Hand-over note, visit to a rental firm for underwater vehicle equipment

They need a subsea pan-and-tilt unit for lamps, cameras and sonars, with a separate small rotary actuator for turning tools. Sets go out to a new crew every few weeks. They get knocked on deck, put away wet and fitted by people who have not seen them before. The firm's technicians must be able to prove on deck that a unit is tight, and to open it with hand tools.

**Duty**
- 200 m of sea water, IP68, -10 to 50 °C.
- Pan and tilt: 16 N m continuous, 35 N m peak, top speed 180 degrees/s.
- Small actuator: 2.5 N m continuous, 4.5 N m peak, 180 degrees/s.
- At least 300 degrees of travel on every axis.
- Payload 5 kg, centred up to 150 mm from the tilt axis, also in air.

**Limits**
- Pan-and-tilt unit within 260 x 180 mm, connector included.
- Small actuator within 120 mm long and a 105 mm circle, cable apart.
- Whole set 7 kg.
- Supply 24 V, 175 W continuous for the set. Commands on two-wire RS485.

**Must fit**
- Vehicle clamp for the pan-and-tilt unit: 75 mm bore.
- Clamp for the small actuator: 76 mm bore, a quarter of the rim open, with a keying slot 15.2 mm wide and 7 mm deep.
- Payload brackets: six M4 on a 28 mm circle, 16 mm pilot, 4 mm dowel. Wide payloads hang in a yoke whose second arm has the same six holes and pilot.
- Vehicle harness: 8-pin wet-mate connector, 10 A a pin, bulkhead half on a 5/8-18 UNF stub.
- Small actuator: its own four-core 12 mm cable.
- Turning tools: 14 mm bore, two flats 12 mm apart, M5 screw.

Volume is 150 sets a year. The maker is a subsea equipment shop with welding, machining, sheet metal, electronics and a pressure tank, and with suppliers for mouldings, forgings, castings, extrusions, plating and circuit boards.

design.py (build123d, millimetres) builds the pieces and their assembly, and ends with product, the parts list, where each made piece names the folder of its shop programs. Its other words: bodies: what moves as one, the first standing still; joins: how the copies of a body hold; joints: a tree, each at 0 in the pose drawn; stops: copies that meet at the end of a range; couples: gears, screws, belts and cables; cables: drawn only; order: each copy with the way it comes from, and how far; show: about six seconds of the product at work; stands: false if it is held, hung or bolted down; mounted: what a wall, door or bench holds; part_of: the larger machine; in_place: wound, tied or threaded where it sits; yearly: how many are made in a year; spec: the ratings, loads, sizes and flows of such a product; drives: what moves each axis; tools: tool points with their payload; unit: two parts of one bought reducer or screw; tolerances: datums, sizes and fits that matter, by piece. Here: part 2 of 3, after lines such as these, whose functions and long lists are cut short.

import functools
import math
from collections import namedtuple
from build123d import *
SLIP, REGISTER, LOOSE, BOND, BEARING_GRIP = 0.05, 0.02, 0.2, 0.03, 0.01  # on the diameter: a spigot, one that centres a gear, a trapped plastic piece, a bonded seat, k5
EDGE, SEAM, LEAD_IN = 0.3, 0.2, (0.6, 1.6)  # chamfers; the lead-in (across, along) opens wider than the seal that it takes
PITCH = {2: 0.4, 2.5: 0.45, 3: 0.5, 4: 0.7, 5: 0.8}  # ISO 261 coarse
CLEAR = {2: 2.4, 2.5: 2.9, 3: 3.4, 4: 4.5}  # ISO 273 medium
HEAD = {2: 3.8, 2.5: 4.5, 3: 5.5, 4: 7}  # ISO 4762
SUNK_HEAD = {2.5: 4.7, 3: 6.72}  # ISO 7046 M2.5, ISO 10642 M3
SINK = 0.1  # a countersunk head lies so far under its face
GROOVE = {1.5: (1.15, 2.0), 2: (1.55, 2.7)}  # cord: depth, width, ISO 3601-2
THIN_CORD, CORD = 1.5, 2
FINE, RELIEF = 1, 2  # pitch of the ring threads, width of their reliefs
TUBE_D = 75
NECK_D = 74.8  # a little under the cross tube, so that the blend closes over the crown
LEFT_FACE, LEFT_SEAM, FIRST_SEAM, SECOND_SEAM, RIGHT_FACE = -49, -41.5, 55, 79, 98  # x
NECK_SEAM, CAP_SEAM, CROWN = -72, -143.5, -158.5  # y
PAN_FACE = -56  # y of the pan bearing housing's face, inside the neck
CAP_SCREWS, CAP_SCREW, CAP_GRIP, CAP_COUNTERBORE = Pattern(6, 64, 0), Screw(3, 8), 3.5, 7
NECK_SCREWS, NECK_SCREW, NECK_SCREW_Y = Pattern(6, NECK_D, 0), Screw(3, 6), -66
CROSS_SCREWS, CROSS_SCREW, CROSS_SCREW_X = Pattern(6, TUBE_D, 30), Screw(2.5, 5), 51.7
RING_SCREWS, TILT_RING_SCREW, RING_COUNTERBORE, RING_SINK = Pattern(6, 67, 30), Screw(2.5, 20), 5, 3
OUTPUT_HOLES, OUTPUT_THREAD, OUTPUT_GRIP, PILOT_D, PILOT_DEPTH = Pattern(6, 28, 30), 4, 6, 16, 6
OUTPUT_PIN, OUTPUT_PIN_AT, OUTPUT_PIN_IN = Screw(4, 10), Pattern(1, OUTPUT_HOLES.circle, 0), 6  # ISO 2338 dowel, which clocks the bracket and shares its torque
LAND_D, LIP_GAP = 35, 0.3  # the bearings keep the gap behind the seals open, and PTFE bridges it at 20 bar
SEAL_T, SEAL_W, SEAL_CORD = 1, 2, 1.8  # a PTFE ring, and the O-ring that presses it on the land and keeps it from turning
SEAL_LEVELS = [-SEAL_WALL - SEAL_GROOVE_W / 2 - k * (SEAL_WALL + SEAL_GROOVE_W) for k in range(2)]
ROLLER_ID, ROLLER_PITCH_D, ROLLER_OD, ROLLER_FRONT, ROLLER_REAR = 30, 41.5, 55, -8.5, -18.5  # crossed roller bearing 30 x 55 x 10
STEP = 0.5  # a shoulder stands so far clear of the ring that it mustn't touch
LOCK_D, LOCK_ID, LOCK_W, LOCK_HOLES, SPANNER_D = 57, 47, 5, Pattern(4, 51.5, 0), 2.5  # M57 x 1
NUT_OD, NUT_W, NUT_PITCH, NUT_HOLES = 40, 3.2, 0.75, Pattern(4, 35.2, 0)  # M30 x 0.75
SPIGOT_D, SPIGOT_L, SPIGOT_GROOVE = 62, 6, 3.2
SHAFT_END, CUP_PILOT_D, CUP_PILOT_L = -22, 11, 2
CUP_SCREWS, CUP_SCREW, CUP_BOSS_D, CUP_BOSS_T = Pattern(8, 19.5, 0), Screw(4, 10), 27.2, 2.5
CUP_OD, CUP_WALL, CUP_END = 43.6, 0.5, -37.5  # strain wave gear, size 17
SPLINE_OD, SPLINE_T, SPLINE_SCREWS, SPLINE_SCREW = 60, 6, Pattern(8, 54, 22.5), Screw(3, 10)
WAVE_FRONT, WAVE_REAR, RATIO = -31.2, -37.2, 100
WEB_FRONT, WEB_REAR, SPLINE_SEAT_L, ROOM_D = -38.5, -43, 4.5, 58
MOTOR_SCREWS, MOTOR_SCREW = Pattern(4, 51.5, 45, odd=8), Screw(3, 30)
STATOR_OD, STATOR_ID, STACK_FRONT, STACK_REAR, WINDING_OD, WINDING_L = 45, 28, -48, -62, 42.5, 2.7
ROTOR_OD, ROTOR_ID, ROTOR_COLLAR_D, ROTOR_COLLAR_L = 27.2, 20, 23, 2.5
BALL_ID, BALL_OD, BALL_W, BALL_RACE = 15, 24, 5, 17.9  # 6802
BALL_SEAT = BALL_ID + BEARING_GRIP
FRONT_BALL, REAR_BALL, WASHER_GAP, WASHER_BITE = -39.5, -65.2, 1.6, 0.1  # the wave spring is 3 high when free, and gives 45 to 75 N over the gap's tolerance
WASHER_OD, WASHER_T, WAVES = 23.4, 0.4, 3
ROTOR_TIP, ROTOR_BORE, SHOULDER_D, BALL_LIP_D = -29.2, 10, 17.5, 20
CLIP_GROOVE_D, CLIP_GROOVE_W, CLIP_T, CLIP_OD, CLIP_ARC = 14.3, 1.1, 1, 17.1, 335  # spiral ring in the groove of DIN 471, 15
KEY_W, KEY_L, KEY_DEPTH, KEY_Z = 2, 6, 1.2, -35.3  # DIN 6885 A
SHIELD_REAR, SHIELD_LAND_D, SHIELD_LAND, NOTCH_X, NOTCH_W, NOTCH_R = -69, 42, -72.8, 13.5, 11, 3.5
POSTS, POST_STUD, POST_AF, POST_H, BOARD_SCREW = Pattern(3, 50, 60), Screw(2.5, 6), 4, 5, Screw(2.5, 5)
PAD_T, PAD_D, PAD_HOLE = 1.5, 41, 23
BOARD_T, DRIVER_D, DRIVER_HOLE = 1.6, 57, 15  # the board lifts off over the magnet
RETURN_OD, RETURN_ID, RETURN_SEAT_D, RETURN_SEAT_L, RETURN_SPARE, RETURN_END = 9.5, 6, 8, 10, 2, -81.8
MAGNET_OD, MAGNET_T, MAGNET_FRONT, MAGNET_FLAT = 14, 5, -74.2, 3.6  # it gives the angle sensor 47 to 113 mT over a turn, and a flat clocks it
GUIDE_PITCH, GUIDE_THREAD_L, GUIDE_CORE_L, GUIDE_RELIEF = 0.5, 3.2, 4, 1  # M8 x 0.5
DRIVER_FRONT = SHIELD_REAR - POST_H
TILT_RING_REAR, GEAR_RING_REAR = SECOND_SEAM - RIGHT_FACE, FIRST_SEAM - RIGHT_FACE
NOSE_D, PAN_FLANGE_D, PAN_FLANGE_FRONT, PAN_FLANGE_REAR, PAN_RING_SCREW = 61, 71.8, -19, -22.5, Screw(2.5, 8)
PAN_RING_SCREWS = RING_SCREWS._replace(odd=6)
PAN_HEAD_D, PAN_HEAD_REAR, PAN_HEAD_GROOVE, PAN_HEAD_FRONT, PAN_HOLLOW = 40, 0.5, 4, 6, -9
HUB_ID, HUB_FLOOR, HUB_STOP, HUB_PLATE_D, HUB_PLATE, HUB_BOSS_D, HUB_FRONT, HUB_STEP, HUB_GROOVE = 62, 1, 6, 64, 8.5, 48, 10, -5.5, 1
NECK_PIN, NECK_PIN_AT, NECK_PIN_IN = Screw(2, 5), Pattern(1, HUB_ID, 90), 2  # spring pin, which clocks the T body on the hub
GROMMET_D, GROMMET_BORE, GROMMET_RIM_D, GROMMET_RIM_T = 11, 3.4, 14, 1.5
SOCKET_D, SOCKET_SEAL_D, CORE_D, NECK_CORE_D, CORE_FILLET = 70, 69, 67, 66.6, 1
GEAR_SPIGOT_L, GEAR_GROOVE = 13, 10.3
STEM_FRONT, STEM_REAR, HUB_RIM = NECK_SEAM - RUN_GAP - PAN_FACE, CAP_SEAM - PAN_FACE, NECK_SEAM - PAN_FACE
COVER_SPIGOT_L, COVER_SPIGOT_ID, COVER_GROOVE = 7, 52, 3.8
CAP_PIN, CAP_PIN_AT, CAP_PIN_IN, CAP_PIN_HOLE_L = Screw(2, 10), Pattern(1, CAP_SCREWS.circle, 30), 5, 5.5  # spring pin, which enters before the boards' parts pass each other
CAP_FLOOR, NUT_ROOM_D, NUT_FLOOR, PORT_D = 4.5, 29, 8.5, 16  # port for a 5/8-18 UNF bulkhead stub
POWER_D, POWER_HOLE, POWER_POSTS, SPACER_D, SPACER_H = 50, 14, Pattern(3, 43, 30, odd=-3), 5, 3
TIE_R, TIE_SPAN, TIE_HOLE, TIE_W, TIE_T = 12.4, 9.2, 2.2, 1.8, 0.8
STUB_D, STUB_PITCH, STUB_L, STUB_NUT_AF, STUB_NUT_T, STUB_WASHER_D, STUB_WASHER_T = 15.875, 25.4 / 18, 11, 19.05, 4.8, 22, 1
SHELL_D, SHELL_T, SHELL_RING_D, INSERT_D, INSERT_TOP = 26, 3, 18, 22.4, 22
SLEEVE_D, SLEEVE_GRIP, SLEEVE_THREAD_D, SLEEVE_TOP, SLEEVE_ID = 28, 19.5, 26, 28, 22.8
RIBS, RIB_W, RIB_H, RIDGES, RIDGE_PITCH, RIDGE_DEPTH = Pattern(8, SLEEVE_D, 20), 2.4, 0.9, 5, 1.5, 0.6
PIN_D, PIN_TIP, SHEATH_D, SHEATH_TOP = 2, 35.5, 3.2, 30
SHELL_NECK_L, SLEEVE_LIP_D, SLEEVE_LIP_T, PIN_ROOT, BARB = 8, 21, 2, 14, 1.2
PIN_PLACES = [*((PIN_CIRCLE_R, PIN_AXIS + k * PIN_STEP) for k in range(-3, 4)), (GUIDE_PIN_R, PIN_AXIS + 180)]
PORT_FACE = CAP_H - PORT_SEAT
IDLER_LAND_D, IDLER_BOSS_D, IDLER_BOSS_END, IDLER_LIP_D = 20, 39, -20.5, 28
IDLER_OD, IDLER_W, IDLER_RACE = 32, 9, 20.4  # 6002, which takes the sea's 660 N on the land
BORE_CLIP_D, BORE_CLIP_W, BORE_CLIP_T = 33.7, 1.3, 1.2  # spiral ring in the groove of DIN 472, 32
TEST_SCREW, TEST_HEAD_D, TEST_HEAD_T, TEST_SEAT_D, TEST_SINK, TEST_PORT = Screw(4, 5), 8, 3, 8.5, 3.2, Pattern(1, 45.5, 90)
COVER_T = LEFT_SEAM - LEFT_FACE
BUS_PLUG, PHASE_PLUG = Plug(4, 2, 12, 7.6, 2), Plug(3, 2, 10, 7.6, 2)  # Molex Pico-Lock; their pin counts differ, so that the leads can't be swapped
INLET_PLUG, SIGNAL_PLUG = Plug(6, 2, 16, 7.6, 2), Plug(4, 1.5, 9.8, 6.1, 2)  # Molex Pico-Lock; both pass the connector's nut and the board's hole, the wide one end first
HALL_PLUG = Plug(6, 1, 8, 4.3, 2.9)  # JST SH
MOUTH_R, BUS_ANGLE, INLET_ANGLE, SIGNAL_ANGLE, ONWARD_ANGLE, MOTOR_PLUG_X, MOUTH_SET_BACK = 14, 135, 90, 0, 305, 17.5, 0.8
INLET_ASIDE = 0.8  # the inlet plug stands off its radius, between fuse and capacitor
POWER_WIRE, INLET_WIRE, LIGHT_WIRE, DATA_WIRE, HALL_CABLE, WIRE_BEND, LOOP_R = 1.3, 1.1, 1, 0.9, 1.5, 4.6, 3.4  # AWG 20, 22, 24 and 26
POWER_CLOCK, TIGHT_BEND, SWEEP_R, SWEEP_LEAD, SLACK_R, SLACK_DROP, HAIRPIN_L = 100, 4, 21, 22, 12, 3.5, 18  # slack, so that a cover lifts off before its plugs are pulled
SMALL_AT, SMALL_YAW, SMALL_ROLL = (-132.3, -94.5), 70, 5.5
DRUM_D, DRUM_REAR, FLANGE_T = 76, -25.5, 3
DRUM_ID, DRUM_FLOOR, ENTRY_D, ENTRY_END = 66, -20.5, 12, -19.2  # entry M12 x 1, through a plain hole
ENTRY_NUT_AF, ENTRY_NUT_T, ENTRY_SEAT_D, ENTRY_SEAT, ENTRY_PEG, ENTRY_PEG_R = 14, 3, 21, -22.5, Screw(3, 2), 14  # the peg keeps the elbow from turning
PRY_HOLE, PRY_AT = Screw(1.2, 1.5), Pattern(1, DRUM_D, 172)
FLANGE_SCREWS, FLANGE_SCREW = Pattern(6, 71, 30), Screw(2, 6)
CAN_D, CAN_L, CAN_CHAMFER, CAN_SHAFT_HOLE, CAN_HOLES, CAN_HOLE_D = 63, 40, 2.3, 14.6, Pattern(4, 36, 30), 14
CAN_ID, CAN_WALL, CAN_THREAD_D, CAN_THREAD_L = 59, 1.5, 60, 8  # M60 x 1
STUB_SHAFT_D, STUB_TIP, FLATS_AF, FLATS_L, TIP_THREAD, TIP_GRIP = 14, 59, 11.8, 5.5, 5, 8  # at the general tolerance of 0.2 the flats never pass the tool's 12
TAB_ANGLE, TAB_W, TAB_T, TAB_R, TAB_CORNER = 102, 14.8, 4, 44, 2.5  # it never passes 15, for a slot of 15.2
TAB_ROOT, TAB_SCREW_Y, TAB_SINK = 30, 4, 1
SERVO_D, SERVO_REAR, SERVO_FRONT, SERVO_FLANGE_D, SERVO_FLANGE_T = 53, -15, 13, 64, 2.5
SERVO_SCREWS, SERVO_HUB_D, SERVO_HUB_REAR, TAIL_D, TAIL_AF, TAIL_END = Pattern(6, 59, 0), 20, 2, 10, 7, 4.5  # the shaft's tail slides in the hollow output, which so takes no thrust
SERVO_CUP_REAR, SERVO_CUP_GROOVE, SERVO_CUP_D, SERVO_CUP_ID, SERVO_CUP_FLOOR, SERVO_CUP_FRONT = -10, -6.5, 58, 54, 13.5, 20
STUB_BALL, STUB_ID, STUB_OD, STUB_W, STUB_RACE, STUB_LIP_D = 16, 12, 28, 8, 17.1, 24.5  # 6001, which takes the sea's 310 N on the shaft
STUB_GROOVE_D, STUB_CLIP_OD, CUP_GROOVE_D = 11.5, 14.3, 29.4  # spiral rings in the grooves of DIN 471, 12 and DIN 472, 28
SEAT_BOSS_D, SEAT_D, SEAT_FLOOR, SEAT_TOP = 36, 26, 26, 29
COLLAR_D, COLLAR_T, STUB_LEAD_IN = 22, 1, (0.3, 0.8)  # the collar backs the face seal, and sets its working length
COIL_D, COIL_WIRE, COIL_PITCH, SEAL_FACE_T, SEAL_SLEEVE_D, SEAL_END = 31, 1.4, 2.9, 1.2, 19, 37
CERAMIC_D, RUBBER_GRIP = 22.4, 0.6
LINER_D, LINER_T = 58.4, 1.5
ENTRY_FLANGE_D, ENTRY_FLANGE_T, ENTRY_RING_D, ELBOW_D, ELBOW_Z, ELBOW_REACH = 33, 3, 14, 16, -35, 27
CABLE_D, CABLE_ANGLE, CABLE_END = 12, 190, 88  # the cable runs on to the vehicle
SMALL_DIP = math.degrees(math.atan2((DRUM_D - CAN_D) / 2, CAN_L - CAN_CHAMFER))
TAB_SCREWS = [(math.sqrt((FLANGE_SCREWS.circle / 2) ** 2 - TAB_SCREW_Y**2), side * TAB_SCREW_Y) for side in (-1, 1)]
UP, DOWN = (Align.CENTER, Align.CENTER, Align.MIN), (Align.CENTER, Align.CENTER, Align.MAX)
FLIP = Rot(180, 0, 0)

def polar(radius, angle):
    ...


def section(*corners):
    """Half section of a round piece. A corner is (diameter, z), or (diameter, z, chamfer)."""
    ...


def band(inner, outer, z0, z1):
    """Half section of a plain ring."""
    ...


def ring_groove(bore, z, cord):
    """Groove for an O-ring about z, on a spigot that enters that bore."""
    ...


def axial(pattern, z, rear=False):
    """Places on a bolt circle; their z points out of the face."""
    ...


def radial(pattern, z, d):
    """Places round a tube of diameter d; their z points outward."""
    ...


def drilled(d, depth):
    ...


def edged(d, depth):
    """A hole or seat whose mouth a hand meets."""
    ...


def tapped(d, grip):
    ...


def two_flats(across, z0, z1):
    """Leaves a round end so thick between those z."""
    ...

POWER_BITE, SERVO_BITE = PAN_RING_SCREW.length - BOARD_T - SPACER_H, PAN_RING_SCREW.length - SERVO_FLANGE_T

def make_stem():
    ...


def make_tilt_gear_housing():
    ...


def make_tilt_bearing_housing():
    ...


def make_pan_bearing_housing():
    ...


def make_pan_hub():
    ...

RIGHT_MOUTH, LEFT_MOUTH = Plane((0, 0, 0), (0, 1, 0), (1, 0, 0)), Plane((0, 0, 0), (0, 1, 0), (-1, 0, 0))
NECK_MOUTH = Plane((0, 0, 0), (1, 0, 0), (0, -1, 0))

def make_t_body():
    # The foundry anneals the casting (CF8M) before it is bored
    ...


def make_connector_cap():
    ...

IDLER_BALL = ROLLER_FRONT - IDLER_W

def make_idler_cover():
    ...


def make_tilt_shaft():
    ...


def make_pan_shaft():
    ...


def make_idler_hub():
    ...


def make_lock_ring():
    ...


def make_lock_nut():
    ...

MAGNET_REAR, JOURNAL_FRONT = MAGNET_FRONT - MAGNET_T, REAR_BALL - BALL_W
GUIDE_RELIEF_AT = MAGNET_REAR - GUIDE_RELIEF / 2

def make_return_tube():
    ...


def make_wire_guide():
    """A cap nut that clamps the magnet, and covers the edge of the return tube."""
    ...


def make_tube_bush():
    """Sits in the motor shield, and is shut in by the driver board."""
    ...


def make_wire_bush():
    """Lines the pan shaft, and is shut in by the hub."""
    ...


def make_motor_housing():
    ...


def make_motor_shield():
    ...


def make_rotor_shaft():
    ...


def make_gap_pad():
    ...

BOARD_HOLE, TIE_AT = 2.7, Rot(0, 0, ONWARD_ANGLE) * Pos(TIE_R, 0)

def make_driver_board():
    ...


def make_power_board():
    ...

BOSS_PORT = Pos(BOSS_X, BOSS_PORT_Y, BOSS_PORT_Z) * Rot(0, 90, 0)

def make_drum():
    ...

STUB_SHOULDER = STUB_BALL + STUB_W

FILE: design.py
def make_servo_cup():
    lip = STUB_SHOULDER + STEP
    with BuildPart() as cup:
        revolve(section((SERVO_CUP_ID, SERVO_CUP_REAR, EDGE), (DRUM_ID - SLIP, SERVO_CUP_REAR, EDGE), (DRUM_ID - SLIP, -FLANGE_T), (DRUM_D, -FLANGE_T), (DRUM_D, 0, SEAM),
                        (CAN_THREAD_D, 0), (CAN_THREAD_D, CAN_THREAD_L - FINE), (SERVO_CUP_D, CAN_THREAD_L), (SERVO_CUP_D, SERVO_CUP_FRONT, EDGE), (SEAT_BOSS_D, SERVO_CUP_FRONT),
                        (SEAT_BOSS_D, SEAT_TOP, EDGE), (SEAT_D, SEAT_TOP, EDGE), (SEAT_D, SEAT_FLOOR), (BALL_LIP_D, SEAT_FLOOR), (BALL_LIP_D, lip), (STUB_LIP_D, lip),
                        (STUB_LIP_D, STUB_SHOULDER), (STUB_OD, STUB_SHOULDER), (STUB_OD, SERVO_CUP_FLOOR, EDGE), (SERVO_CUP_ID, SERVO_CUP_FLOOR)), Axis.Z)
        revolve(band(STUB_OD, CUP_GROOVE_D, STUB_BALL - BORE_CLIP_W, STUB_BALL), Axis.Z, mode=Mode.SUBTRACT)
        revolve(ring_groove(DRUM_ID, SERVO_CUP_GROOVE, THIN_CORD), Axis.Z, mode=Mode.SUBTRACT)
        revolve(band(CAN_THREAD_D - 1.6 * FINE, CAN_THREAD_D, 0, RELIEF), Axis.Z, mode=Mode.SUBTRACT)
        with Locations(*axial(FLANGE_SCREWS, 0)):
            drilled(CLEAR[FLANGE_SCREW.d], FLANGE_T)
        with Locations(*axial(SERVO_SCREWS, SERVO_CUP_REAR, rear=True)):
            tapped(PAN_RING_SCREW.d, SERVO_BITE)
        with Locations(*radial(PRY_AT, -FLANGE_T / 2, DRUM_D)):
            drilled(*PRY_HOLE)
    return cup.part


CAN_RELIEF = CAN_THREAD_L + STEP


def make_guard_can():
    floor = CAN_L - CAN_WALL
    with BuildPart() as can:
        revolve(section((CAN_THREAD_D, 0, SEAM), (CAN_D, 0, EDGE), (CAN_D, CAN_L, CAN_CHAMFER), (CAN_SHAFT_HOLE, CAN_L), (CAN_SHAFT_HOLE, floor), (CAN_ID, floor),
                        (CAN_ID, CAN_RELIEF + RELIEF), (CAN_THREAD_D, CAN_RELIEF + RELIEF)), Axis.Z)
        revolve(band(CAN_THREAD_D, CAN_THREAD_D + SEAM, CAN_RELIEF, CAN_RELIEF + RELIEF), Axis.Z, mode=Mode.SUBTRACT)
        with Locations(*axial(CAN_HOLES, CAN_L)):
            edged(CAN_HOLE_D, CAN_WALL)
    return can.part


def make_silt_liner():
    """Keeps silt out of the can's thread, and is shut in between cup and can."""
    top, floor = CAN_L - CAN_WALL - LOOSE, SERVO_CUP_FRONT + LINER_T
    with BuildPart() as liner:
        revolve(section((SEAT_BOSS_D + LOOSE, SERVO_CUP_FRONT, EDGE), (LINER_D, SERVO_CUP_FRONT, EDGE), (LINER_D, top, EDGE), (LINER_D - 2 * LINER_T, top),
                        (LINER_D - 2 * LINER_T, floor), (SEAT_BOSS_D + LOOSE, floor)), Axis.Z)
    return liner.part


STUB_SEAT = STUB_ID + BEARING_GRIP


def make_stub_shaft():
    tail, neck, collar = TAIL_D - SLIP, STUB_ID - SLIP, SEAL_END + COLLAR_T
    with BuildPart() as shaft:
        revolve(section((0, TAIL_END), (tail, TAIL_END, STEP), (tail, SERVO_CUP_FLOOR), (neck, SERVO_CUP_FLOOR, EDGE), (neck, STUB_BALL), (STUB_SEAT, STUB_BALL),
                        (STUB_SEAT, STUB_SHOULDER), (STUB_SHAFT_D, STUB_SHOULDER, STUB_LEAD_IN), (STUB_SHAFT_D, SEAL_END), (COLLAR_D, SEAL_END), (COLLAR_D, collar, SEAM),
                        (STUB_SHAFT_D, collar), (STUB_SHAFT_D, STUB_TIP, EDGE), (0, STUB_TIP)), Axis.Z)
        revolve(band(STUB_GROOVE_D, STUB_ID, STUB_BALL - CLIP_GROOVE_W, STUB_BALL), Axis.Z, mode=Mode.SUBTRACT)
        two_flats(TAIL_AF - SLIP, TAIL_END, SERVO_CUP_FLOOR)
        two_flats(FLATS_AF, STUB_TIP - FLATS_L, STUB_TIP)
        with Locations((0, 0, STUB_TIP)):
            tapped(TIP_THREAD, TIP_GRIP)
    return shaft.part


def tab_outline():
    with BuildSketch() as sketch:
        with Locations((TAB_ROOT, 0)):
            Rectangle(TAB_R, TAB_W, align=(Align.MIN, Align.CENTER))
        Circle(TAB_R, mode=Mode.INTERSECT)
        fillet(sketch.vertices().filter_by(lambda v: abs(v.Y) > 1), TAB_CORNER)
    return sketch.sketch


def make_index_tab():
    # It keys the drum into a slot of the vehicle's clamp
    with BuildPart() as tab:
        extrude(tab_outline(), TAB_T)
        with Locations(*((x, y, TAB_T) for x, y in TAB_SCREWS)):
            drilled(CLEAR[FLANGE_SCREW.d], TAB_T)
            drilled(RING_COUNTERBORE, TAB_SINK)
    return tab.part


# ================================================================ bought parts
def make_ring(inner, outer, z0, z1, edge=0):
    """A bearing ring, seal, washer or spacer."""
    with BuildPart() as ring:
        revolve(section((inner, z0, edge), (outer, z0, edge), (outer, z1, edge), (inner, z1, edge)) if edge else band(inner, outer, z0, z1), Axis.Z)
    return ring.part


def make_circlip(inner, outer, thickness):
    # Two turns of flat wire with no lugs, drawn as one open ring
    with BuildPart() as clip:
        revolve(band(inner, outer, 0, thickness), Axis.Z, CLIP_ARC)
    return clip.part


def make_inner_race(bore, race, width):
    with BuildPart() as ring:
        revolve(section((bore, 0, EDGE), (race, 0), (race, width), (bore, width, EDGE)), Axis.Z)
    return ring.part


def make_outer_race(race, outside, width):
    with BuildPart() as ring:
        revolve(section((race + 0.4, 0), (outside, 0, EDGE), (outside, width, EDGE), (race + 0.4, width)), Axis.Z)
    return ring.part


def make_rotary_seal(land):
    """The PTFE ring, which is folded into its groove."""
    return make_ring(land, land + 2 * SEAL_T, -SEAL_W / 2, SEAL_W / 2)


def make_wave_washer():
    """At its working height, with its crests against bearing and shield."""
    rise = (WASHER_GAP + 2 * WASHER_BITE - WASHER_T) / 2
    strip = band(BALL_LIP_D, WASHER_OD, -(WASHER_GAP + WASHER_T) / 2, -(WASHER_GAP - WASHER_T) / 2)
    with BuildPart() as washer:
        loft([Pos(0, 0, rise * math.sin(math.radians(WAVES * angle))) * Rot(0, 0, angle) * strip for angle in range(0, 360, 10)])
    return washer.part


def make_magnet():
    with BuildPart() as magnet:
        revolve(section((RETURN_SEAT_D + REGISTER, 0), (MAGNET_OD, 0, SEAM), (MAGNET_OD, -MAGNET_T, SEAM), (RETURN_SEAT_D + REGISTER, -MAGNET_T)), Axis.Z)
        with Locations((MAGNET_FLAT + REGISTER, 0, 0)):
            Box(1, RETURN_SEAT_D / 2, MAGNET_T, align=(Align.MIN, Align.CENTER, Align.MAX))
    return magnet.part


def make_grommet():
    # It grips the four wires, so that they twist in the tube and not at the plug; its slit is left out
    top, plug = HUB_FRONT + GROMMET_RIM_T, GROMMET_D + RUBBER_GRIP
    with BuildPart() as grommet:
        revolve(section((GROMMET_BORE, PAN_HEAD_FRONT), (plug, PAN_HEAD_FRONT, 2 * EDGE), (plug, HUB_FRONT), (GROMMET_RIM_D, HUB_FRONT), (GROMMET_RIM_D, top, EDGE), (GROMMET_BORE, top)), Axis.Z)
    return grommet.part


def make_cable_tie():
    # Drawn tight round the wires and the board, without its head
    high = BOARD_T + BUS_PLUG.height / 2 + POWER_WIRE / 2
    with BuildPart() as tie:
        with BuildSketch(Plane.YZ):
            with Locations((0, high / 2)):
                RectangleRounded(TIE_SPAN + TIE_T, high + 2 * TIE_T, TIE_T)
                Rectangle(TIE_SPAN - TIE_T, high, mode=Mode.SUBTRACT)
        extrude(amount=TIE_W / 2, both=True)
    return tie.part


def make_o_ring(inner, cord):
    with BuildPart() as ring:
        Torus((inner + cord) / 2, cord / 2)
    return ring.part


def make_spigot_ring(bore, cord):
    """An O-ring as it sits, stretched on the floor of its groove."""
    return make_o_ring(bore - 2 * GROOVE[cord][0], cord)


def hex_socket(z, across, depth):
    with BuildSketch(Plane.XY.offset(z)) as sketch:
        RegularPolygon(across / 2, 6, major_radius=False)
    extrude(sketch.sketch, -depth, mode=Mode.SUBTRACT)


def make_cap_screw(screw):
    d, length = screw
    with BuildPart() as part:
        revolve(section((0, -length), (d, -length, 0.12 * d), (d, 0), (HEAD[d], 0), (HEAD[d], d, 0.08 * d), (0, d)), Axis.Z)
        hex_socket(d, {2: 1.5, 2.5: 2, 3: 2.5, 4: 3}[d], 0.55 * d)
    return part.part


def make_sunk_screw(screw, cross=False):
    d, length = screw
    with BuildPart() as part:
        revolve(section((0, -length), (d, -length, 0.1 * d), (d, (d - SUNK_HEAD[d]) / 2), (SUNK_HEAD[d], 0), (0, 0)), Axis.Z)
        if cross:
            with PolarLocations(0, 2, angular_range=180):
                Box(d, 0.6, 0.9, align=DOWN, mode=Mode.SUBTRACT)
        else:
            hex_socket(0, 2, 1.3)
    return part.part


def make_test_screw():
    # The O-ring that lies in a groove under its head is left out
    with BuildPart() as part:
        revolve(section((0, -TEST_SCREW.length), (TEST_SCREW.d, -TEST_SCREW.length, STEP), (TEST_SCREW.d, 0), (TEST_HEAD_D, 0), (TEST_HEAD_D, TEST_HEAD_T, 0.8), (0, TEST_HEAD_T)), Axis.Z)
        hex_socket(TEST_HEAD_T, 2.5, 2)
    return part.part


def make_dowel(pin):
    with BuildPart() as part:
        revolve(section((0, 0), (pin.d, 0, 0.1 * pin.d), (pin.d, pin.length, 0.1 * pin.d), (0, pin.length)), Axis.Z)
    return part.part


def make_standoff():
    with BuildPart() as part:
        with BuildSketch():
            RegularPolygon(POST_AF / 2, 6, major_radius=False)
        extrude(amount=POST_H)
        Cylinder(POST_STUD.d / 2, POST_STUD.length, align=DOWN)
        with Locations((0, 0, POST_H)):
            drilled(BOARD_SCREW.d, POST_H - 0.8)
    return part.part


def make_key():
    with BuildPart() as part:
        with BuildSketch(Plane.YZ):
            SlotOverall(KEY_L, KEY_W, rotation=90)
        extrude(amount=KEY_W)
    return part.part


def make_circular_spline():
    with BuildPart() as ring:
        revolve(section((CUP_OD + 0.2, 0), (SPLINE_OD - 0.02, 0, EDGE), (SPLINE_OD - 0.02, SPLINE_T, EDGE), (CUP_OD + 0.2, SPLINE_T, EDGE)), Axis.Z)
        with Locations(*axial(SPLINE_SCREWS, SPLINE_T)):
            drilled(CLEAR[SPLINE_SCREW.d], SPLINE_T)
    return ring.part


def make_flexspline():
    # The cup is drawn round, and neither spline has its teeth
    inside, boss, web = CUP_OD - 2 * CUP_WALL, SHAFT_END - CUP_BOSS_T, SHAFT_END - 1
    with BuildPart() as cup:
        revolve(section((CUP_PILOT_D, SHAFT_END, EDGE), (CUP_BOSS_D, SHAFT_END), (CUP_BOSS_D, web), (CUP_OD, web, EDGE), (CUP_OD, CUP_END), (inside, CUP_END),
                        (inside, web - CUP_WALL), (CUP_BOSS_D, web - CUP_WALL), (CUP_BOSS_D, boss), (CUP_PILOT_D, boss)), Axis.Z)
        with Locations(*axial(CUP_SCREWS, SHAFT_END)):
            drilled(CLEAR[CUP_SCREW.d], CUP_BOSS_T)
    return cup.part


def make_wave_generator():
    outer = CUP_OD - 2 * CUP_WALL - 0.2
    with BuildPart() as cam:
        revolve(section((BALL_SEAT + 0.02, WAVE_FRONT), (outer, WAVE_FRONT, EDGE), (outer, WAVE_REAR, EDGE), (SHOULDER_D, WAVE_REAR), (SHOULDER_D, FRONT_BALL),
                        (BALL_SEAT + 0.02, FRONT_BALL, EDGE)), Axis.Z)
        revolve(band(outer - 9, outer - 3, WAVE_FRONT - 1, WAVE_FRONT), Axis.Z, mode=Mode.SUBTRACT)  # the race of its flexible bearing
        with Locations((0, 0, WAVE_FRONT)):
            Box(BALL_ID / 2 - KEY_DEPTH + KEY_W + 0.1, KEY_W + 0.02, WAVE_FRONT - FRONT_BALL, align=(Align.MIN, Align.CENTER, Align.MAX), mode=Mode.SUBTRACT)
    return cam.part


def make_stator():
    with BuildPart() as stator:
        revolve(section((STATOR_ID, STACK_REAR), (STATOR_OD - SLIP, STACK_REAR), (STATOR_OD - SLIP, STACK_FRONT, EDGE), (STATOR_ID, STACK_FRONT)), Axis.Z)
        revolve(section((STATOR_ID + 1, STACK_FRONT + WINDING_L, 1), (WINDING_OD, STACK_FRONT + WINDING_L, 1), (WINDING_OD, STACK_REAR - WINDING_L, STEP),
                        (STATOR_ID + 1, STACK_REAR - WINDING_L, STEP)), Axis.Z)
    return stator.part


def make_plug(plug):
    """A plug, latched in its socket; the mouth lies at the origin and faces +x."""
    with BuildPart() as part:
        Box(plug.depth, plug.width, plug.height, align=(Align.MAX, Align.CENTER, Align.MIN))
        with Locations((0, 0, plug.height)):
            Box(plug.depth / 3, plug.width / 2, 0.6, align=(Align.MAX, Align.CENTER, Align.MAX), mode=Mode.SUBTRACT)
    return part.part


def shell_neck():
    """Corners of the barbed neck on which the connector's rubber is moulded."""
    top = SHELL_T + SHELL_NECK_L
    return [(STUB_D, SHELL_T), (STUB_D, top - 3), (STUB_D + 2 * BARB, top - 3), (STUB_D + 2 * BARB, top), (0, top)]


def make_connector_shell():
    """z = 0 is the face that seats on the cap."""
    depth, width = GROOVE[THIN_CORD]
    with BuildPart() as shell:
        revolve(section((0, -STUB_L), (STUB_D, -STUB_L, 0.6), (STUB_D, 0), (SHELL_D, 0), (SHELL_D, SHELL_T), *shell_neck()), Axis.Z)
        revolve(band(SHELL_RING_D - STEP, SHELL_RING_D - STEP + 2 * width, 0, depth), Axis.Z, mode=Mode.SUBTRACT)
    return shell.part


def make_connector_insert():
    with BuildPart() as insert:
        revolve(section(*reversed(shell_neck()), (SLEEVE_LIP_D, SHELL_T), (SLEEVE_LIP_D, SHELL_T + SLEEVE_LIP_T),
                        (INSERT_D, SHELL_T + SLEEVE_LIP_T), (INSERT_D, INSERT_TOP, STEP), (0, INSERT_TOP)), Axis.Z)
        with Locations(*(polar(*place) + (0, 0, SHEATH_TOP) for place in PIN_PLACES)):
            Cylinder(SHEATH_D / 2, SHEATH_TOP - INSERT_TOP, align=DOWN)
            drilled(PIN_D, SHEATH_TOP - PIN_ROOT)
        with Locations(*(polar(*place) + (0, 0, PIN_ROOT + 2) for place in PIN_PLACES)):
            drilled(PIN_D + BARB, 2)
    return insert.part


def make_connector_pin():
    with BuildPart() as pin:
        Cylinder(PIN_D / 2, PIN_TIP - PIN_ROOT, align=UP)
        fillet(pin.edges().sort_by(Axis.Z)[-1], 0.4 * PIN_D)
        Cylinder((PIN_D + BARB) / 2, 2, align=UP)
    return pin.part


def make_locking_sleeve():
    with BuildPart() as sleeve:
        revolve(section((SLEEVE_LIP_D, SHELL_T), (SLEEVE_D, SHELL_T, EDGE), (SLEEVE_D, SLEEVE_GRIP, EDGE), (SLEEVE_THREAD_D, SLEEVE_GRIP), (SLEEVE_THREAD_D, SLEEVE_TOP, 0.6),
                        (SLEEVE_ID, SLEEVE_TOP), (SLEEVE_ID, SHELL_T + SLEEVE_LIP_T), (SLEEVE_LIP_D, SHELL_T + SLEEVE_LIP_T)), Axis.Z)
        for k in range(RIDGES):  # the sleeve's thread, as rings
            z = SLEEVE_GRIP + RIDGE_PITCH * (k + 0.6)
            revolve(section((SLEEVE_THREAD_D - 2 * RIDGE_DEPTH, z), (SLEEVE_THREAD_D, z - 0.5), (SLEEVE_THREAD_D, z + 0.5)), Axis.Z, mode=Mode.SUBTRACT)
        with BuildSketch(Plane.XY.offset(SHELL_T + EDGE)):
            with PolarLocations(RIBS.circle / 2, RIBS.count, RIBS.start):
                RectangleRounded(2 * RIB_H, RIB_W, 0.6)
        extrude(amount=SLEEVE_GRIP - SHELL_T - 2 * EDGE)
    return sleeve.part


def make_panel_nut(d, across, thickness):
    with BuildPart() as nut:
        with BuildSketch():
            RegularPolygon(across / 2, 6, major_radius=False)
            Circle(d / 2, mode=Mode.SUBTRACT)
        extrude(amount=thickness)
    return nut.part


SERVO_FLANGE_REAR = SERVO_CUP_REAR - SERVO_FLANGE_T


def make_servo_case():
    with BuildPart() as case:
        revolve(section((0, SERVO_REAR), (SERVO_D, SERVO_REAR, STEP), (SERVO_D, SERVO_FLANGE_REAR), (SERVO_FLANGE_D, SERVO_FLANGE_REAR), (SERVO_FLANGE_D, SERVO_CUP_REAR),
                        (SERVO_CUP_ID - SLIP, SERVO_CUP_REAR), (SERVO_CUP_ID - SLIP, SERVO_CUP_REAR + 3, EDGE), (SERVO_D, SERVO_CUP_REAR + 3), (SERVO_D, SERVO_FRONT, 1),
                        (SERVO_HUB_D + 0.2, SERVO_FRONT), (SERVO_HUB_D + 0.2, SERVO_HUB_REAR - 0.1), (0, SERVO_HUB_REAR - 0.1)), Axis.Z)
        with Locations(*axial(SERVO_SCREWS, SERVO_CUP_REAR)):
            drilled(CLEAR[PAN_RING_SCREW.d], SERVO_FLANGE_T)
    return case.part


def make_servo_output():
    with BuildPart() as hub:
        revolve(band(0, SERVO_HUB_D, SERVO_HUB_REAR, SERVO_FRONT), Axis.Z)
        with BuildSketch(Plane.XY.offset(SERVO_FRONT)):
            Circle(TAIL_D / 2)
            Rectangle(TAIL_D, TAIL_AF, mode=Mode.INTERSECT)
        extrude(amount=TAIL_END - 1 - SERVO_FRONT, mode=Mode.SUBTRACT)
    return hub.part


def make_seal_seat():
    with BuildPart() as seat:
        revolve(section((STUB_SHAFT_D + 1, SEAT_FLOOR), (CERAMIC_D, SEAT_FLOOR), (CERAMIC_D, SEAT_TOP + STEP), (STUB_SHAFT_D + 1, SEAT_TOP + STEP)), Axis.Z)
    return seat.part


def make_seal_cup():
    """The rubber that beds the ceramic seat."""
    with BuildPart() as cup:
        revolve(section((CERAMIC_D, SEAT_FLOOR), (SEAT_D + RUBBER_GRIP, SEAT_FLOOR, 2 * EDGE), (SEAT_D + RUBBER_GRIP, SEAT_TOP), (CERAMIC_D, SEAT_TOP)), Axis.Z)
    return cup.part


COIL_FOOT, COIL_TOP = SEAT_TOP + STEP + SEAL_FACE_T, SEAL_END - STEP


def make_seal_head():
    """Carbon face, bellows and end collar of the face seal, with a seat for each end of its coil."""
    face, register, collar = SEAT_TOP + STEP, COIL_D - 2 * COIL_WIRE - LOOSE, COIL_D - COIL_WIRE / 2
    with BuildPart() as head:
        revolve(section((STUB_SHAFT_D - RUBBER_GRIP, face), (COIL_D, face), (COIL_D, COIL_FOOT), (register, COIL_FOOT), (register, COIL_FOOT + 1), (SEAL_SLEEVE_D, COIL_FOOT + 1),
                        (SEAL_SLEEVE_D, COIL_TOP - 1), (register, COIL_TOP - 1), (register, COIL_TOP), (collar, COIL_TOP), (collar, SEAL_END), (STUB_SHAFT_D - RUBBER_GRIP, SEAL_END)), Axis.Z)
    return head.part


def make_seal_coil():
    """At its working length, with its ends ground flat."""
    with BuildPart() as coil:
        with BuildLine():
            path = Helix(COIL_PITCH, COIL_TOP - COIL_FOOT, (COIL_D - COIL_WIRE) / 2, center=(0, 0, COIL_FOOT))
        with BuildSketch(Plane(path @ 0, z_dir=path % 0)):
            Circle(COIL_WIRE / 2)
        sweep(path=path, is_frenet=True)
        split(bisect_by=Plane.XY.offset(COIL_FOOT), keep=Keep.TOP)
        split(bisect_by=Plane.XY.offset(COIL_TOP), keep=Keep.BOTTOM)
    return coil.part


def make_penetrator():
    """A right-angle cable entry; its elbow points along +x."""
    depth, width = GROOVE[THIN_CORD]
    back = DRUM_REAR - ENTRY_FLANGE_T
    with BuildPart() as entry:
        revolve(section((0, ENTRY_END), (ENTRY_D, ENTRY_END, EDGE), (ENTRY_D, DRUM_REAR), (ENTRY_FLANGE_D, DRUM_REAR), (ENTRY_FLANGE_D, back), (ELBOW_D + 3, back),
                        (ELBOW_D + 3, ELBOW_Z - ELBOW_D / 2 - 1, 2), (0, ELBOW_Z - ELBOW_D / 2 - 1)), Axis.Z)
        revolve(band(ENTRY_RING_D - STEP, ENTRY_RING_D - STEP + 2 * width, DRUM_REAR - depth, DRUM_REAR), Axis.Z, mode=Mode.SUBTRACT)
        with BuildSketch(Plane.YZ):
            with Locations((0, ELBOW_Z)):
                Circle(ELBOW_D / 2 - STEP)
        extrude(amount=ELBOW_REACH)
        with Locations((ENTRY_PEG_R, 0, DRUM_REAR)):
            Cylinder(ENTRY_PEG.d / 2, ENTRY_PEG.length, align=UP)
    return entry.part


# ================================================================ places
AXIS_Z = TUBE_D / 2
CROSSING = Pos(0, 0, AXIS_Z)
PAN = Plane((0, PAN_FACE, AXIS_Z), (1, 0, 0), (0, 1, 0)).location
TILT = Plane((RIGHT_FACE, 0, AXIS_Z), (0, 1, 0), (1, 0, 0)).location
IDLER = Plane((LEFT_FACE, 0, AXIS_Z), (0, 1, 0), (-1, 0, 0)).location
CAP = Plane((0, CAP_SEAM, AXIS_Z), (1, 0, 0), (0, -1, 0)).location
PORT = CAP * Pos(0, 0, PORT_FACE)
SMALL = Pos(*SMALL_AT, DRUM_D / 2 * math.cos(math.radians(SMALL_DIP))) * Rot(0, 0, SMALL_YAW) * Rot(90 + SMALL_DIP, 0, 0) * Rot(0, 0, SMALL_ROLL)
DRIVES = (PAN, TILT)
DRIVER = Pos(0, 0, DRIVER_FRONT) * FLIP
POWER = CAP * Pos(0, 0, CAP_FLOOR - SPACER_H) * FLIP * Rot(0, 0, POWER_CLOCK)
TAB = SMALL * Rot(0, 0, TAB_ANGLE) * Pos(0, 0, DRUM_REAR) * FLIP
ELBOW = SMALL * Rot(0, 0, CABLE_ANGLE)


def inward(angle, z=BOARD_T):
    """A plug whose mouth faces the middle of its board."""
    return Pos(polar(MOUTH_R, angle) + (0, 0, z)) * Rot(0, 0, angle + 180)


BUS_AT, SIGNAL_AT, PAN_OUT_AT, TILT_OUT_AT = (inward(angle) for angle in (BUS_ANGLE, SIGNAL_ANGLE, -BUS_ANGLE, ONWARD_ANGLE))
INLET_AT = inward(INLET_ANGLE) * Pos(0, -INLET_ASIDE)
PHASE_AT = Pos(MOTOR_PLUG_X, NOTCH_W / 2 + MOUTH_SET_BACK, BOARD_T) * Rot(0, 0, -90)
HALL_AT = Pos(MOTOR_PLUG_X, -NOTCH_W / 2 - MOUTH_SET_BACK, BOARD_T) * Rot(0, 0, 90)
SERVO_PLUG_AT = SMALL * Pos(0, 0, SERVO_REAR) * FLIP * Pos(0, MOUTH_R, 0)
NECK_PLACES = [CROSSING * NECK_MOUTH.location * at for at in radial(NECK_SCREWS, -NECK_SCREW_Y, NECK_D - 2 * SINK)]

CROSS_PLACES = [CROSSING * RIGHT_MOUTH.location * at for at in radial(CROSS_SCREWS, CROSS_SCREW_X, TUBE_D - 2 * SINK)]
SPIGOT_RING, SOCKET_RING, COVER_RING, HUB_RING, DRUM_RING = (SPIGOT_D, THIN_CORD), (SOCKET_SEAL_D, CORD), (ROOM_D, CORD), (PAN_HEAD_D, THIN_CORD), (DRUM_ID, THIN_CORD)
SHAFT_SEAL_RING, IDLER_SEAL_RING = (36.5, SEAL_CORD), (21.8, SEAL_CORD)  # ISO 3601-1
FACE_RING_Z = GROOVE[THIN_CORD][0] / 2
NECK_PIN_PLACE = PAN * radial(NECK_PIN_AT, HUB_RIM + NECK_PIN_IN, HUB_ID)[0]


def at(z):
    return Pos(0, 0, z)


if __name__ == "__main__":
    lock_ring, lock_nut, return_tube, wire_guide = make_lock_ring(), make_lock_nut(), make_return_tube(), make_wire_guide()
    motor_housing, motor_shield, rotor_shaft, gap_pad, driver_board = make_motor_housing(), make_motor_shield(), make_rotor_shaft(), make_gap_pad(), make_driver_board()
    circular_spline, flexspline, wave_generator, stator = make_circular_spline(), make_flexspline(), make_wave_generator(), make_stator()
    rotor, magnet = make_ring(ROTOR_ID, ROTOR_OD, STACK_REAR, STACK_FRONT, EDGE), make_magnet()
    roller_inner = make_inner_race(ROLLER_ID, ROLLER_PITCH_D, ROLLER_FRONT - ROLLER_REAR)
    roller_outer = make_outer_race(ROLLER_PITCH_D, ROLLER_OD, ROLLER_FRONT - ROLLER_REAR)
    ball_inner, ball_outer = make_inner_race(BALL_ID, BALL_RACE, BALL_W), make_outer_race(BALL_RACE, BALL_OD, BALL_W)
    ball_places = [axis * at(z - BALL_W) for axis in DRIVES for z in (FRONT_BALL, REAR_BALL)]
    shaft_seal, idler_seal, tube_bush = make_rotary_seal(LAND_D), make_rotary_seal(IDLER_LAND_D), make_tube_bush()
    shaft_seal_ring, idler_seal_ring = make_o_ring(*SHAFT_SEAL_RING), make_o_ring(*IDLER_SEAL_RING)
    wave_washer = make_wave_washer()
    clip, key, standoff, test_screw = make_circlip(CLIP_GROOVE_D, CLIP_OD, CLIP_T), make_key(), make_standoff(), make_test_screw()
    spigot_ring, socket_ring, cover_ring = make_spigot_ring(*SPIGOT_RING), make_spigot_ring(*SOCKET_RING), make_spigot_ring(*COVER_RING)
    cap_screw, spline_screw, flange_bolt = make_cap_screw(CAP_SCREW), make_cap_screw(SPLINE_SCREW), make_cap_screw(CUP_SCREW)
    short_screw, long_screw, board_screw, drum_screw = (make_cap_screw(s) for s in (PAN_RING_SCREW, TILT_RING_SCREW, BOARD_SCREW, FLANGE_SCREW))
    neck_screw, motor_screw, flush_screw = make_sunk_screw(NECK_SCREW), make_cap_screw(MOTOR_SCREW), make_sunk_screw(CROSS_SCREW, cross=True)
    bus_plug, phase_plug, hall_plug, pin = make_plug(BUS_PLUG), make_plug(PHASE_PLUG), make_plug(HALL_PLUG), make_connector_pin()
    spacer, signal_plug = make_ring(BOARD_HOLE, SPACER_D, 0, SPACER_H), make_plug(SIGNAL_PLUG)

    assembly = Compound(children=[
        PAN * make_stem(),  # Stem-1
        CAP * make_connector_cap(),  # Connector cap-1
        PAN * make_pan_bearing_housing(),  # Pan bearing housing-1
        PAN * make_pan_shaft(),  # Pan shaft-1
        PAN * make_pan_hub(),  # Pan hub-1
        PAN * make_wire_bush(),  # Wire bush-1
        PAN * make_grommet(),  # Wire grommet-1
        PAN * axial(OUTPUT_PIN_AT, PAN_HEAD_FRONT - OUTPUT_PIN_IN)[0] * make_dowel(OUTPUT_PIN),  # Hub pin-1
        NECK_PIN_PLACE * make_dowel(NECK_PIN),  # Neck pin-1
        PAN * axial(CAP_PIN_AT, STEM_REAR + CAP_PIN_IN, rear=True)[0] * make_dowel(CAP_PIN),  # Cap pin-1
        CROSSING * make_t_body(),  # T body-1
        TILT * make_tilt_gear_housing(),  # Tilt gear housing-1
        TILT * make_tilt_bearing_housing(),  # Tilt bearing housing-1
        TILT * make_tilt_shaft(),  # Tilt shaft-1
        IDLER * make_idler_cover(),  # Idler cover-1
        IDLER * make_idler_hub(),  # Idler hub-1
        IDLER * at(IDLER_BALL) * make_inner_race(BALL_ID, IDLER_RACE, IDLER_W),  # Idler bearing inner-1
        IDLER * at(IDLER_BALL) * make_outer_race(IDLER_RACE, IDLER_OD, IDLER_W),  # Idler bearing outer-1
        IDLER * at(IDLER_BALL - BORE_CLIP_T) * make_circlip(IDLER_LIP_D, BORE_CLIP_D, BORE_CLIP_T),  # Bore circlip-1
        *[IDLER * at(z) * idler_seal for z in SEAL_LEVELS],  # Idler seal
        *[IDLER * at(z) * idler_seal_ring for z in SEAL_LEVELS],  # Idler seal O-ring
        *[axis * at(z) * shaft_seal for axis in DRIVES for z in SEAL_LEVELS],  # Shaft seal
        *[axis * at(z) * shaft_seal_ring for axis in DRIVES for z in SEAL_LEVELS],  # Shaft seal O-ring
        *[axis * at(ROLLER_REAR) * roller_inner for axis in DRIVES],  # Output bearing inner
        *[axis * at(ROLLER_REAR) * roller_outer for axis in DRIVES],  # Output bearing outer
        *[axis * at(ROLLER_REAR) * lock_ring for axis in DRIVES],  # Lock ring
        *[axis * at(ROLLER_REAR) * lock_nut for axis in DRIVES],  # Lock nut
        *[axis * flexspline for axis in DRIVES],  # Flexspline
        *[axis * at(WEB_FRONT) * circular_spline for axis in DRIVES],  # Circular spline
        *[axis * wave_generator for axis in DRIVES],  # Wave generator
        *[axis * Pos(BALL_SEAT / 2 - KEY_DEPTH, 0, KEY_Z) * key for axis in DRIVES],  # Key
        *[place * clip for place in (PAN * at(WAVE_FRONT), TILT * at(WAVE_FRONT), IDLER * at(IDLER_BALL - CLIP_T))],  # Shaft circlip
        *[axis * motor_housing for axis in DRIVES],  # Motor housing
        *[axis * stator for axis in DRIVES],  # Stator
        *[axis * rotor for axis in DRIVES],  # Rotor
        *[axis * rotor_shaft for axis in DRIVES],  # Rotor shaft
        *[place * ball_inner for place in ball_places],  # Ball bearing inner
        *[place * ball_outer for place in ball_places],  # Ball bearing outer
        *[axis * at(REAR_BALL - BALL_W) * wave_washer for axis in DRIVES],  # Wave washer
        *[axis * motor_shield for axis in DRIVES],  # Motor shield
        *[axis * place * standoff for axis in DRIVES for place in axial(POSTS, SHIELD_REAR, rear=True)],  # Standoff
        *[axis * at(SHIELD_LAND - PAD_T) * gap_pad for axis in DRIVES],  # Gap pad
        *[axis * DRIVER * driver_board for axis in DRIVES],  # Driver board
        *[axis * DRIVER * PHASE_AT * phase_plug for axis in DRIVES],  # Phase plug
        *[axis * DRIVER * HALL_AT * hall_plug for axis in DRIVES],  # Hall plug
        *[place * bus_plug for place in (PAN * DRIVER * BUS_AT, TILT * DRIVER * BUS_AT, POWER * PAN_OUT_AT, POWER * TILT_OUT_AT)],  # Bus plug
        *[place * signal_plug for place in (POWER * SIGNAL_AT, SERVO_PLUG_AT)],  # Signal plug
        *[axis * return_tube for axis in DRIVES],  # Return tube
        *[axis * at(MAGNET_FRONT) * magnet for axis in DRIVES],  # Encoder magnet
        *[axis * at(MAGNET_REAR) * wire_guide for axis in DRIVES],  # Wire guide
        *[axis * tube_bush for axis in DRIVES],  # Tube bush
        POWER * make_power_board(),  # Power board-1
        POWER * INLET_AT * make_plug(INLET_PLUG),  # Inlet plug-1
        POWER * TIE_AT * make_cable_tie(),  # Cable tie-1
        *[POWER * place * spacer for place in axial(POWER_POSTS, -SPACER_H)],  # Spacer
        PORT * make_connector_shell(),  # Connector shell-1
        PORT * make_connector_insert(),  # Connector insert-1
        PORT * make_locking_sleeve(),  # Locking sleeve-1
        *[PORT * Pos(polar(*place) + (0, 0, PIN_ROOT)) * pin for place in PIN_PLACES],  # Connector pin
        CAP * at(NUT_FLOOR) * make_ring(PORT_D, STUB_WASHER_D, -STUB_WASHER_T, 0),  # Connector washer-1
        CAP * at(NUT_FLOOR - STUB_WASHER_T - STUB_NUT_T) * make_panel_nut(STUB_D, STUB_NUT_AF, STUB_NUT_T),  # Connector nut-1
        PORT * at(FACE_RING_Z) * make_o_ring(SHELL_RING_D, THIN_CORD),  # Connector O-ring-1
        *[place * spigot_ring for place in (PAN * at(PAN_FLANGE_REAR - SPIGOT_GROOVE), TILT * at(TILT_RING_REAR - SPIGOT_GROOVE))],  # Housing O-ring
        *[place * socket_ring for place in (PAN * at(HUB_GROOVE), TILT * at(GEAR_RING_REAR - GEAR_GROOVE))],  # Body O-ring
        *[place * cover_ring for place in (CAP * at(-COVER_GROOVE), IDLER * at(-COVER_T - COVER_GROOVE))],  # Cover O-ring
        PAN * at(PAN_HEAD_GROOVE) * make_spigot_ring(*HUB_RING),  # Hub O-ring-1
        *[place * test_screw for place in (IDLER * axial(TEST_PORT, -TEST_SINK)[0], SMALL * BOSS_PORT * at(-TEST_SINK))],  # Test screw
        *[cover * place * cap_screw for cover in (CAP, IDLER * at(-COVER_T)) for place in axial(CAP_SCREWS, CAP_GRIP)],  # Cover screw
        *[place * neck_screw for place in NECK_PLACES],  # Neck screw
        *[place * flush_screw for place in CROSS_PLACES],  # Cross tube screw
        *[PAN * place * short_screw for place in axial(PAN_RING_SCREWS, PAN_FLANGE_FRONT)],  # Pan housing screw
        *[TILT * place * long_screw for place in axial(RING_SCREWS, -RING_SINK)],  # Tilt housing screw
        *[PAN * place * flange_bolt for place in axial(OUTPUT_HOLES, HUB_FRONT)],  # Hub screw
        *[axis * place * flange_bolt for axis in DRIVES for place in axial(CUP_SCREWS, SHAFT_END - CUP_BOSS_T, rear=True)],  # Flexspline screw
        *[axis * place * spline_screw for axis in DRIVES for place in axial(SPLINE_SCREWS, WEB_FRONT + SPLINE_T)],  # Spline screw
        *[axis * place * motor_screw for axis in DRIVES for place in axial(MOTOR_SCREWS, SHIELD_REAR, rear=True)],  # Motor screw
        *[axis * DRIVER * place * board_screw for axis in DRIVES for place in axial(POSTS, BOARD_T)],  # Driver screw
        *[POWER * place * short_screw for place in axial(POWER_POSTS, BOARD_T)],  # Power board screw
        SMALL * make_drum(),  # Drum-1
        SMALL * make_servo_cup(),  # Servo cup-1
        SMALL * make_guard_can(),  # Guard can-1
        SMALL * make_silt_liner(),  # Silt liner-1
        SMALL * make_stub_shaft(),  # Stub shaft-1
        SMALL * at(STUB_BALL) * make_inner_race(STUB_ID, STUB_RACE, STUB_W),  # Stub bearing inner-1
        SMALL * at(STUB_BALL) * make_outer_race(STUB_RACE, STUB_OD, STUB_W),  # Stub bearing outer-1
        SMALL * at(STUB_BALL - CLIP_T) * make_circlip(STUB_GROOVE_D, STUB_CLIP_OD, CLIP_T),  # Stub circlip-1
        SMALL * at(STUB_BALL - BORE_CLIP_T) * make_circlip(STUB_LIP_D, CUP_GROOVE_D, BORE_CLIP_T),  # Cup circlip-1
        TAB * make_index_tab(),  # Index tab-1
        SMALL * make_servo_case(),  # Servo case-1
        SMALL * make_servo_output(),  # Servo output-1
        SMALL * make_seal_seat(),  # Face seal seat-1
        SMALL * make_seal_cup(),  # Face seal cup-1
        SMALL * make_seal_head(),  # Face seal head-1
        SMALL * make_seal_coil(),  # Face seal coil-1
        ELBOW * make_penetrator(),  # Penetrator-1
        SMALL * at(ENTRY_SEAT) * make_panel_nut(ENTRY_D, ENTRY_NUT_AF, ENTRY_NUT_T),  # Penetrator nut-1
        SMALL * at(DRUM_REAR - FACE_RING_Z) * make_o_ring(ENTRY_RING_D, THIN_CORD),  # Penetrator O-ring-1
        SMALL * at(SERVO_CUP_GROOVE) * make_spigot_ring(*DRUM_RING),  # Drum O-ring-1
        *[SMALL * place * drum_screw for place in axial(FLANGE_SCREWS, 0)],  # Flange screw
        *[TAB * Pos(x, y, TAB_T - TAB_SINK) * drum_screw for x, y in TAB_SCREWS],  # Tab screw
        *[SMALL * place * short_screw for place in axial(SERVO_SCREWS, SERVO_FLANGE_REAR, rear=True)],  # Servo screw
    ])


# ================================================================ product
def point(place, *xyz):
    return [round(v, 3) for v in (place * Pos(*xyz)).position]


def way(place, *xyz):
    return [round(v, 6) for v in (place * Pos(*xyz)).position - place.position]


def copies(name, count, lot=1):
    """The names of one lot of a piece's copies."""
    return [f"{name}-{(lot - 1) * count + k + 1}" for k in range(count)]


def each(number, *names):
    return [f"{name}-{number}" for name in names]


def thread(male, d, pitch, z0, z1, x=0, y=0):
    return {"male": male, "d": d, "pitch": pitch, "from": [x, y, z0], "to": [x, y, z1]}


def made(name, material, finish, **more):
    return {name: {"folder": name.lower().replace(" ", "_"), "material": material, "finish": finish, **more}}


def wet(name, **more):
    return made(name, "stainless steel 316", "stainless steel", **more)


def fastener(standard, screw, material="stainless steel 316", finish="stainless steel"):
    return {"bought": f"{standard} M{screw.d:g}x{screw.length:g} with thread lock", "material": material, "finish": finish}


def torque_screw(screw):
    """Class 12.9, for the dry flanges that carry the torque by friction: 66 N m and more before one slips."""
    return fastener("ISO4762", screw, "alloy steel 12.9", "blackened steel")


def spring_pin(pin):
    # Drawn solid, at the size of its hole
    return part(f"coiled spring pin ISO 8750 {pin.d} x {pin.length} A4", "stainless steel 316", "stainless steel", round(0.02 * pin.length, 1))


def o_ring(inner, cord):
    return {"bought": f"ORING {inner:g}x{cord:g}", "material": "rubber NBR", "finish": "black rubber"}


def spigot_o_ring(bore, cord):
    """The stock ring for the groove of that bore, which stretches it by 1 to 2%."""
    return o_ring(math.floor(bore - 2 * GROOVE[cord][0]), cord)


def part(name, material, finish, grams, **more):
    return {"bought": name, "material": material, "finish": finish, "grams": grams, **more}


GEAR_SET = "strain wave gear set size 17, 100:1, short cup, Oldham hub, 16 N m rated"
MOTOR = "frameless brushless motor 45 x 19, 24 V, 0.36 N m, with Hall sensors and thermistor"
ROLLER = "crossed roller bearing CRBH3010, 30 x 55 x 10"
CONNECTOR = "wet-mate bulkhead connector, 8 pins, 10 A, 5/8-18 UNF, with locking sleeve"
SERVO = "brushless servo gear motor 24 V 20 W, planetary 36:1, hollow output, with driver, absolute encoder and RS485"
FACE_SEAL = "mechanical face seal for a 14 shaft, carbon on ceramic, NBR bellows, 2.5 MPa"
FLUSH_SCREW = part("countersunk screw ISO 7046 M2.5x5 A4 with thread lock", "stainless steel 316", "stainless steel", 0.25,
                   threads=[thread(True, CROSS_SCREW.d, PITCH[CROSS_SCREW.d], (CROSS_SCREW.d - SUNK_HEAD[CROSS_SCREW.d]) / 2, -CROSS_SCREW.length)])
NUT_THREAD = [thread(True, ROLLER_ID, NUT_PITCH, ROLLER_REAR, SHAFT_END)]


def lock_thread(face):
    return [thread(False, LOCK_D, FINE, face - SPIGOT_L, ROLLER_REAR + STEP - RELIEF)]


# Lock rings, lock nuts, standoffs, panel nuts and guard can take the same medium thread lock as the screws, which also keeps 316 from galling.
PIECES = {
    **wet("Stem"), **wet("Connector cap"), **wet("T body"), **wet("Pan hub"), **wet("Tilt gear housing"), **wet("Idler cover"), **wet("Idler hub"),
    **wet("Pan bearing housing", threads=lock_thread(PAN_FLANGE_REAR)), **wet("Tilt bearing housing", threads=lock_thread(TILT_RING_REAR)),
    **wet("Pan shaft", threads=NUT_THREAD), **wet("Tilt shaft", threads=NUT_THREAD), **wet("Drum"), **wet("Stub shaft"),
    **wet("Return tube", threads=[thread(True, RETURN_SEAT_D, GUIDE_PITCH, GUIDE_RELIEF_AT, RETURN_END)]),
    **wet("Servo cup", threads=[thread(True, CAN_THREAD_D, FINE, RELIEF, CAN_THREAD_L)]), **wet("Guard can", threads=[thread(False, CAN_THREAD_D, FINE, 0, CAN_RELIEF)]),
    **made("Lock ring", "stainless steel 303", "stainless steel", threads=[thread(True, LOCK_D, FINE, 0, -LOCK_W)]),
    **made("Lock nut", "stainless steel 303", "stainless steel", threads=[thread(False, ROLLER_ID, NUT_PITCH, 0, -NUT_W)]),
    **made("Rotor shaft", "stainless steel 303", "stainless steel"),
    **made("Motor housing", "aluminium 6061-T6", "aluminium"), **made("Motor shield", "aluminium 6061-T6", "aluminium"),
    **made("Wire guide", "acetal (POM)", "white plastic", threads=[thread(False, RETURN_SEAT_D, GUIDE_PITCH, 0, -GUIDE_THREAD_L)]),
    **made("Wire bush", "acetal (POM)", "white plastic"), **made("Tube bush", "acetal (POM)", "white plastic"),
    **made("Silt liner", "acetal (POM)", "black plastic"), **made("Index tab", "acetal (POM)", "black plastic"),
    **made("Gap pad", "silicone", "grey rubber"), **made("Driver board", "FR4", "green plastic"), **made("Power board", "FR4", "green plastic"),
    "Circular spline": part(GEAR_SET, "alloy steel", "steel", 56), "Flexspline": part(GEAR_SET, "alloy steel", "steel", 18), "Wave generator": part(GEAR_SET, "bearing steel", "steel", 42),
    "Stator": part(MOTOR, "copper", "copper", 88), "Rotor": part(MOTOR, "steel", "blackened steel", 28),
    "Output bearing inner": part(ROLLER, "bearing steel", "steel", 48), "Output bearing outer": part(ROLLER, "bearing steel", "steel", 72),
    "Ball bearing inner": {"bought": "BEARING 6802"}, "Ball bearing outer": {"bought": "BEARING 6802"},
    "Idler bearing inner": {"bought": "BEARING 6002"}, "Idler bearing outer": {"bought": "BEARING 6002"},
    "Stub bearing inner": {"bought": "BEARING 6001"}, "Stub bearing outer": {"bought": "BEARING 6001"},
    "Shaft seal": part("rotary shaft seal, carbon-filled PTFE glide ring for a 35 shaft, double-acting, 200 bar", "PTFE", "dark grey plastic", 0.5, flexible=True),
    "Idler seal": part("rotary shaft seal, carbon-filled PTFE glide ring for a 20 shaft, double-acting, 200 bar", "PTFE", "dark grey plastic", 0.3, flexible=True),
    "Shaft seal O-ring": o_ring(*SHAFT_SEAL_RING), "Idler seal O-ring": o_ring(*IDLER_SEAL_RING),
    "Shaft circlip": part("spiral retaining ring for a 15 shaft, 1 thick", "spring steel", "blackened steel", 0.5, flexible=True),
    "Bore circlip": part("spiral retaining ring for a 32 bore, 1.2 thick", "spring steel", "blackened steel", 2.4, flexible=True),
    "Stub circlip": part("spiral retaining ring for a 12 shaft, 1 thick", "spring steel", "blackened steel", 0.4, flexible=True),
    "Cup circlip": part("spiral retaining ring for a 28 bore, 1.2 thick", "spring steel", "blackened steel", 1.8, flexible=True),
    "Wave washer": part("bearing preload wave spring 20 x 23.4 x 0.4, 3 high when free, 67 N at 1.6", "spring steel", "blackened steel", 0.4, flexible=True),
    "Key": part("parallel key DIN 6885 A 2 x 2 x 6", "steel C45", "steel", 0.2),
    "Encoder magnet": part("encoder ring magnet 14 x 8 x 5 with a D bore, diametric, N35SH", "NdFeB", "nickel", 3.9),
    "Standoff": part("hexagon standoff M2.5 x 5, male-female, stud 6 long", "brass", "brass", 0.7,
                     threads=[thread(True, POST_STUD.d, PITCH[POST_STUD.d], 0, -POST_STUD.length), thread(False, BOARD_SCREW.d, PITCH[BOARD_SCREW.d], POST_H, 0.8)]),
    "Spacer": part("spacer 2.7 x 5 x 3", "brass", "brass", 0.4),
    "Bus plug": part("Molex Pico-Lock 2.0 plug and socket, 4 pins, 6.5 A", "PA6-GF30 V0", "black plastic", 0.4),
    # Each pole of the inlet has three contacts of 6.5 A, which on AWG 22 and all loaded are derated to 4 A each.
    "Inlet plug": part("Molex Pico-Lock 2.0 plug and socket, 6 pins, 12 A a pole on three contacts in parallel", "PA6-GF30 V0", "black plastic", 0.6),
    "Signal plug": part("Molex Pico-Lock 1.5 plug and socket, 4 pins, 3.5 A", "PA6-GF30 V0", "black plastic", 0.3),
    "Wire grommet": part("split cable grommet for an 11 hole and a 3.4 bundle", "silicone", "grey rubber", 0.6),
    "Cable tie": part("miniature cable tie 1.8 wide", "PA6", "white plastic", 0.1, flexible=True),
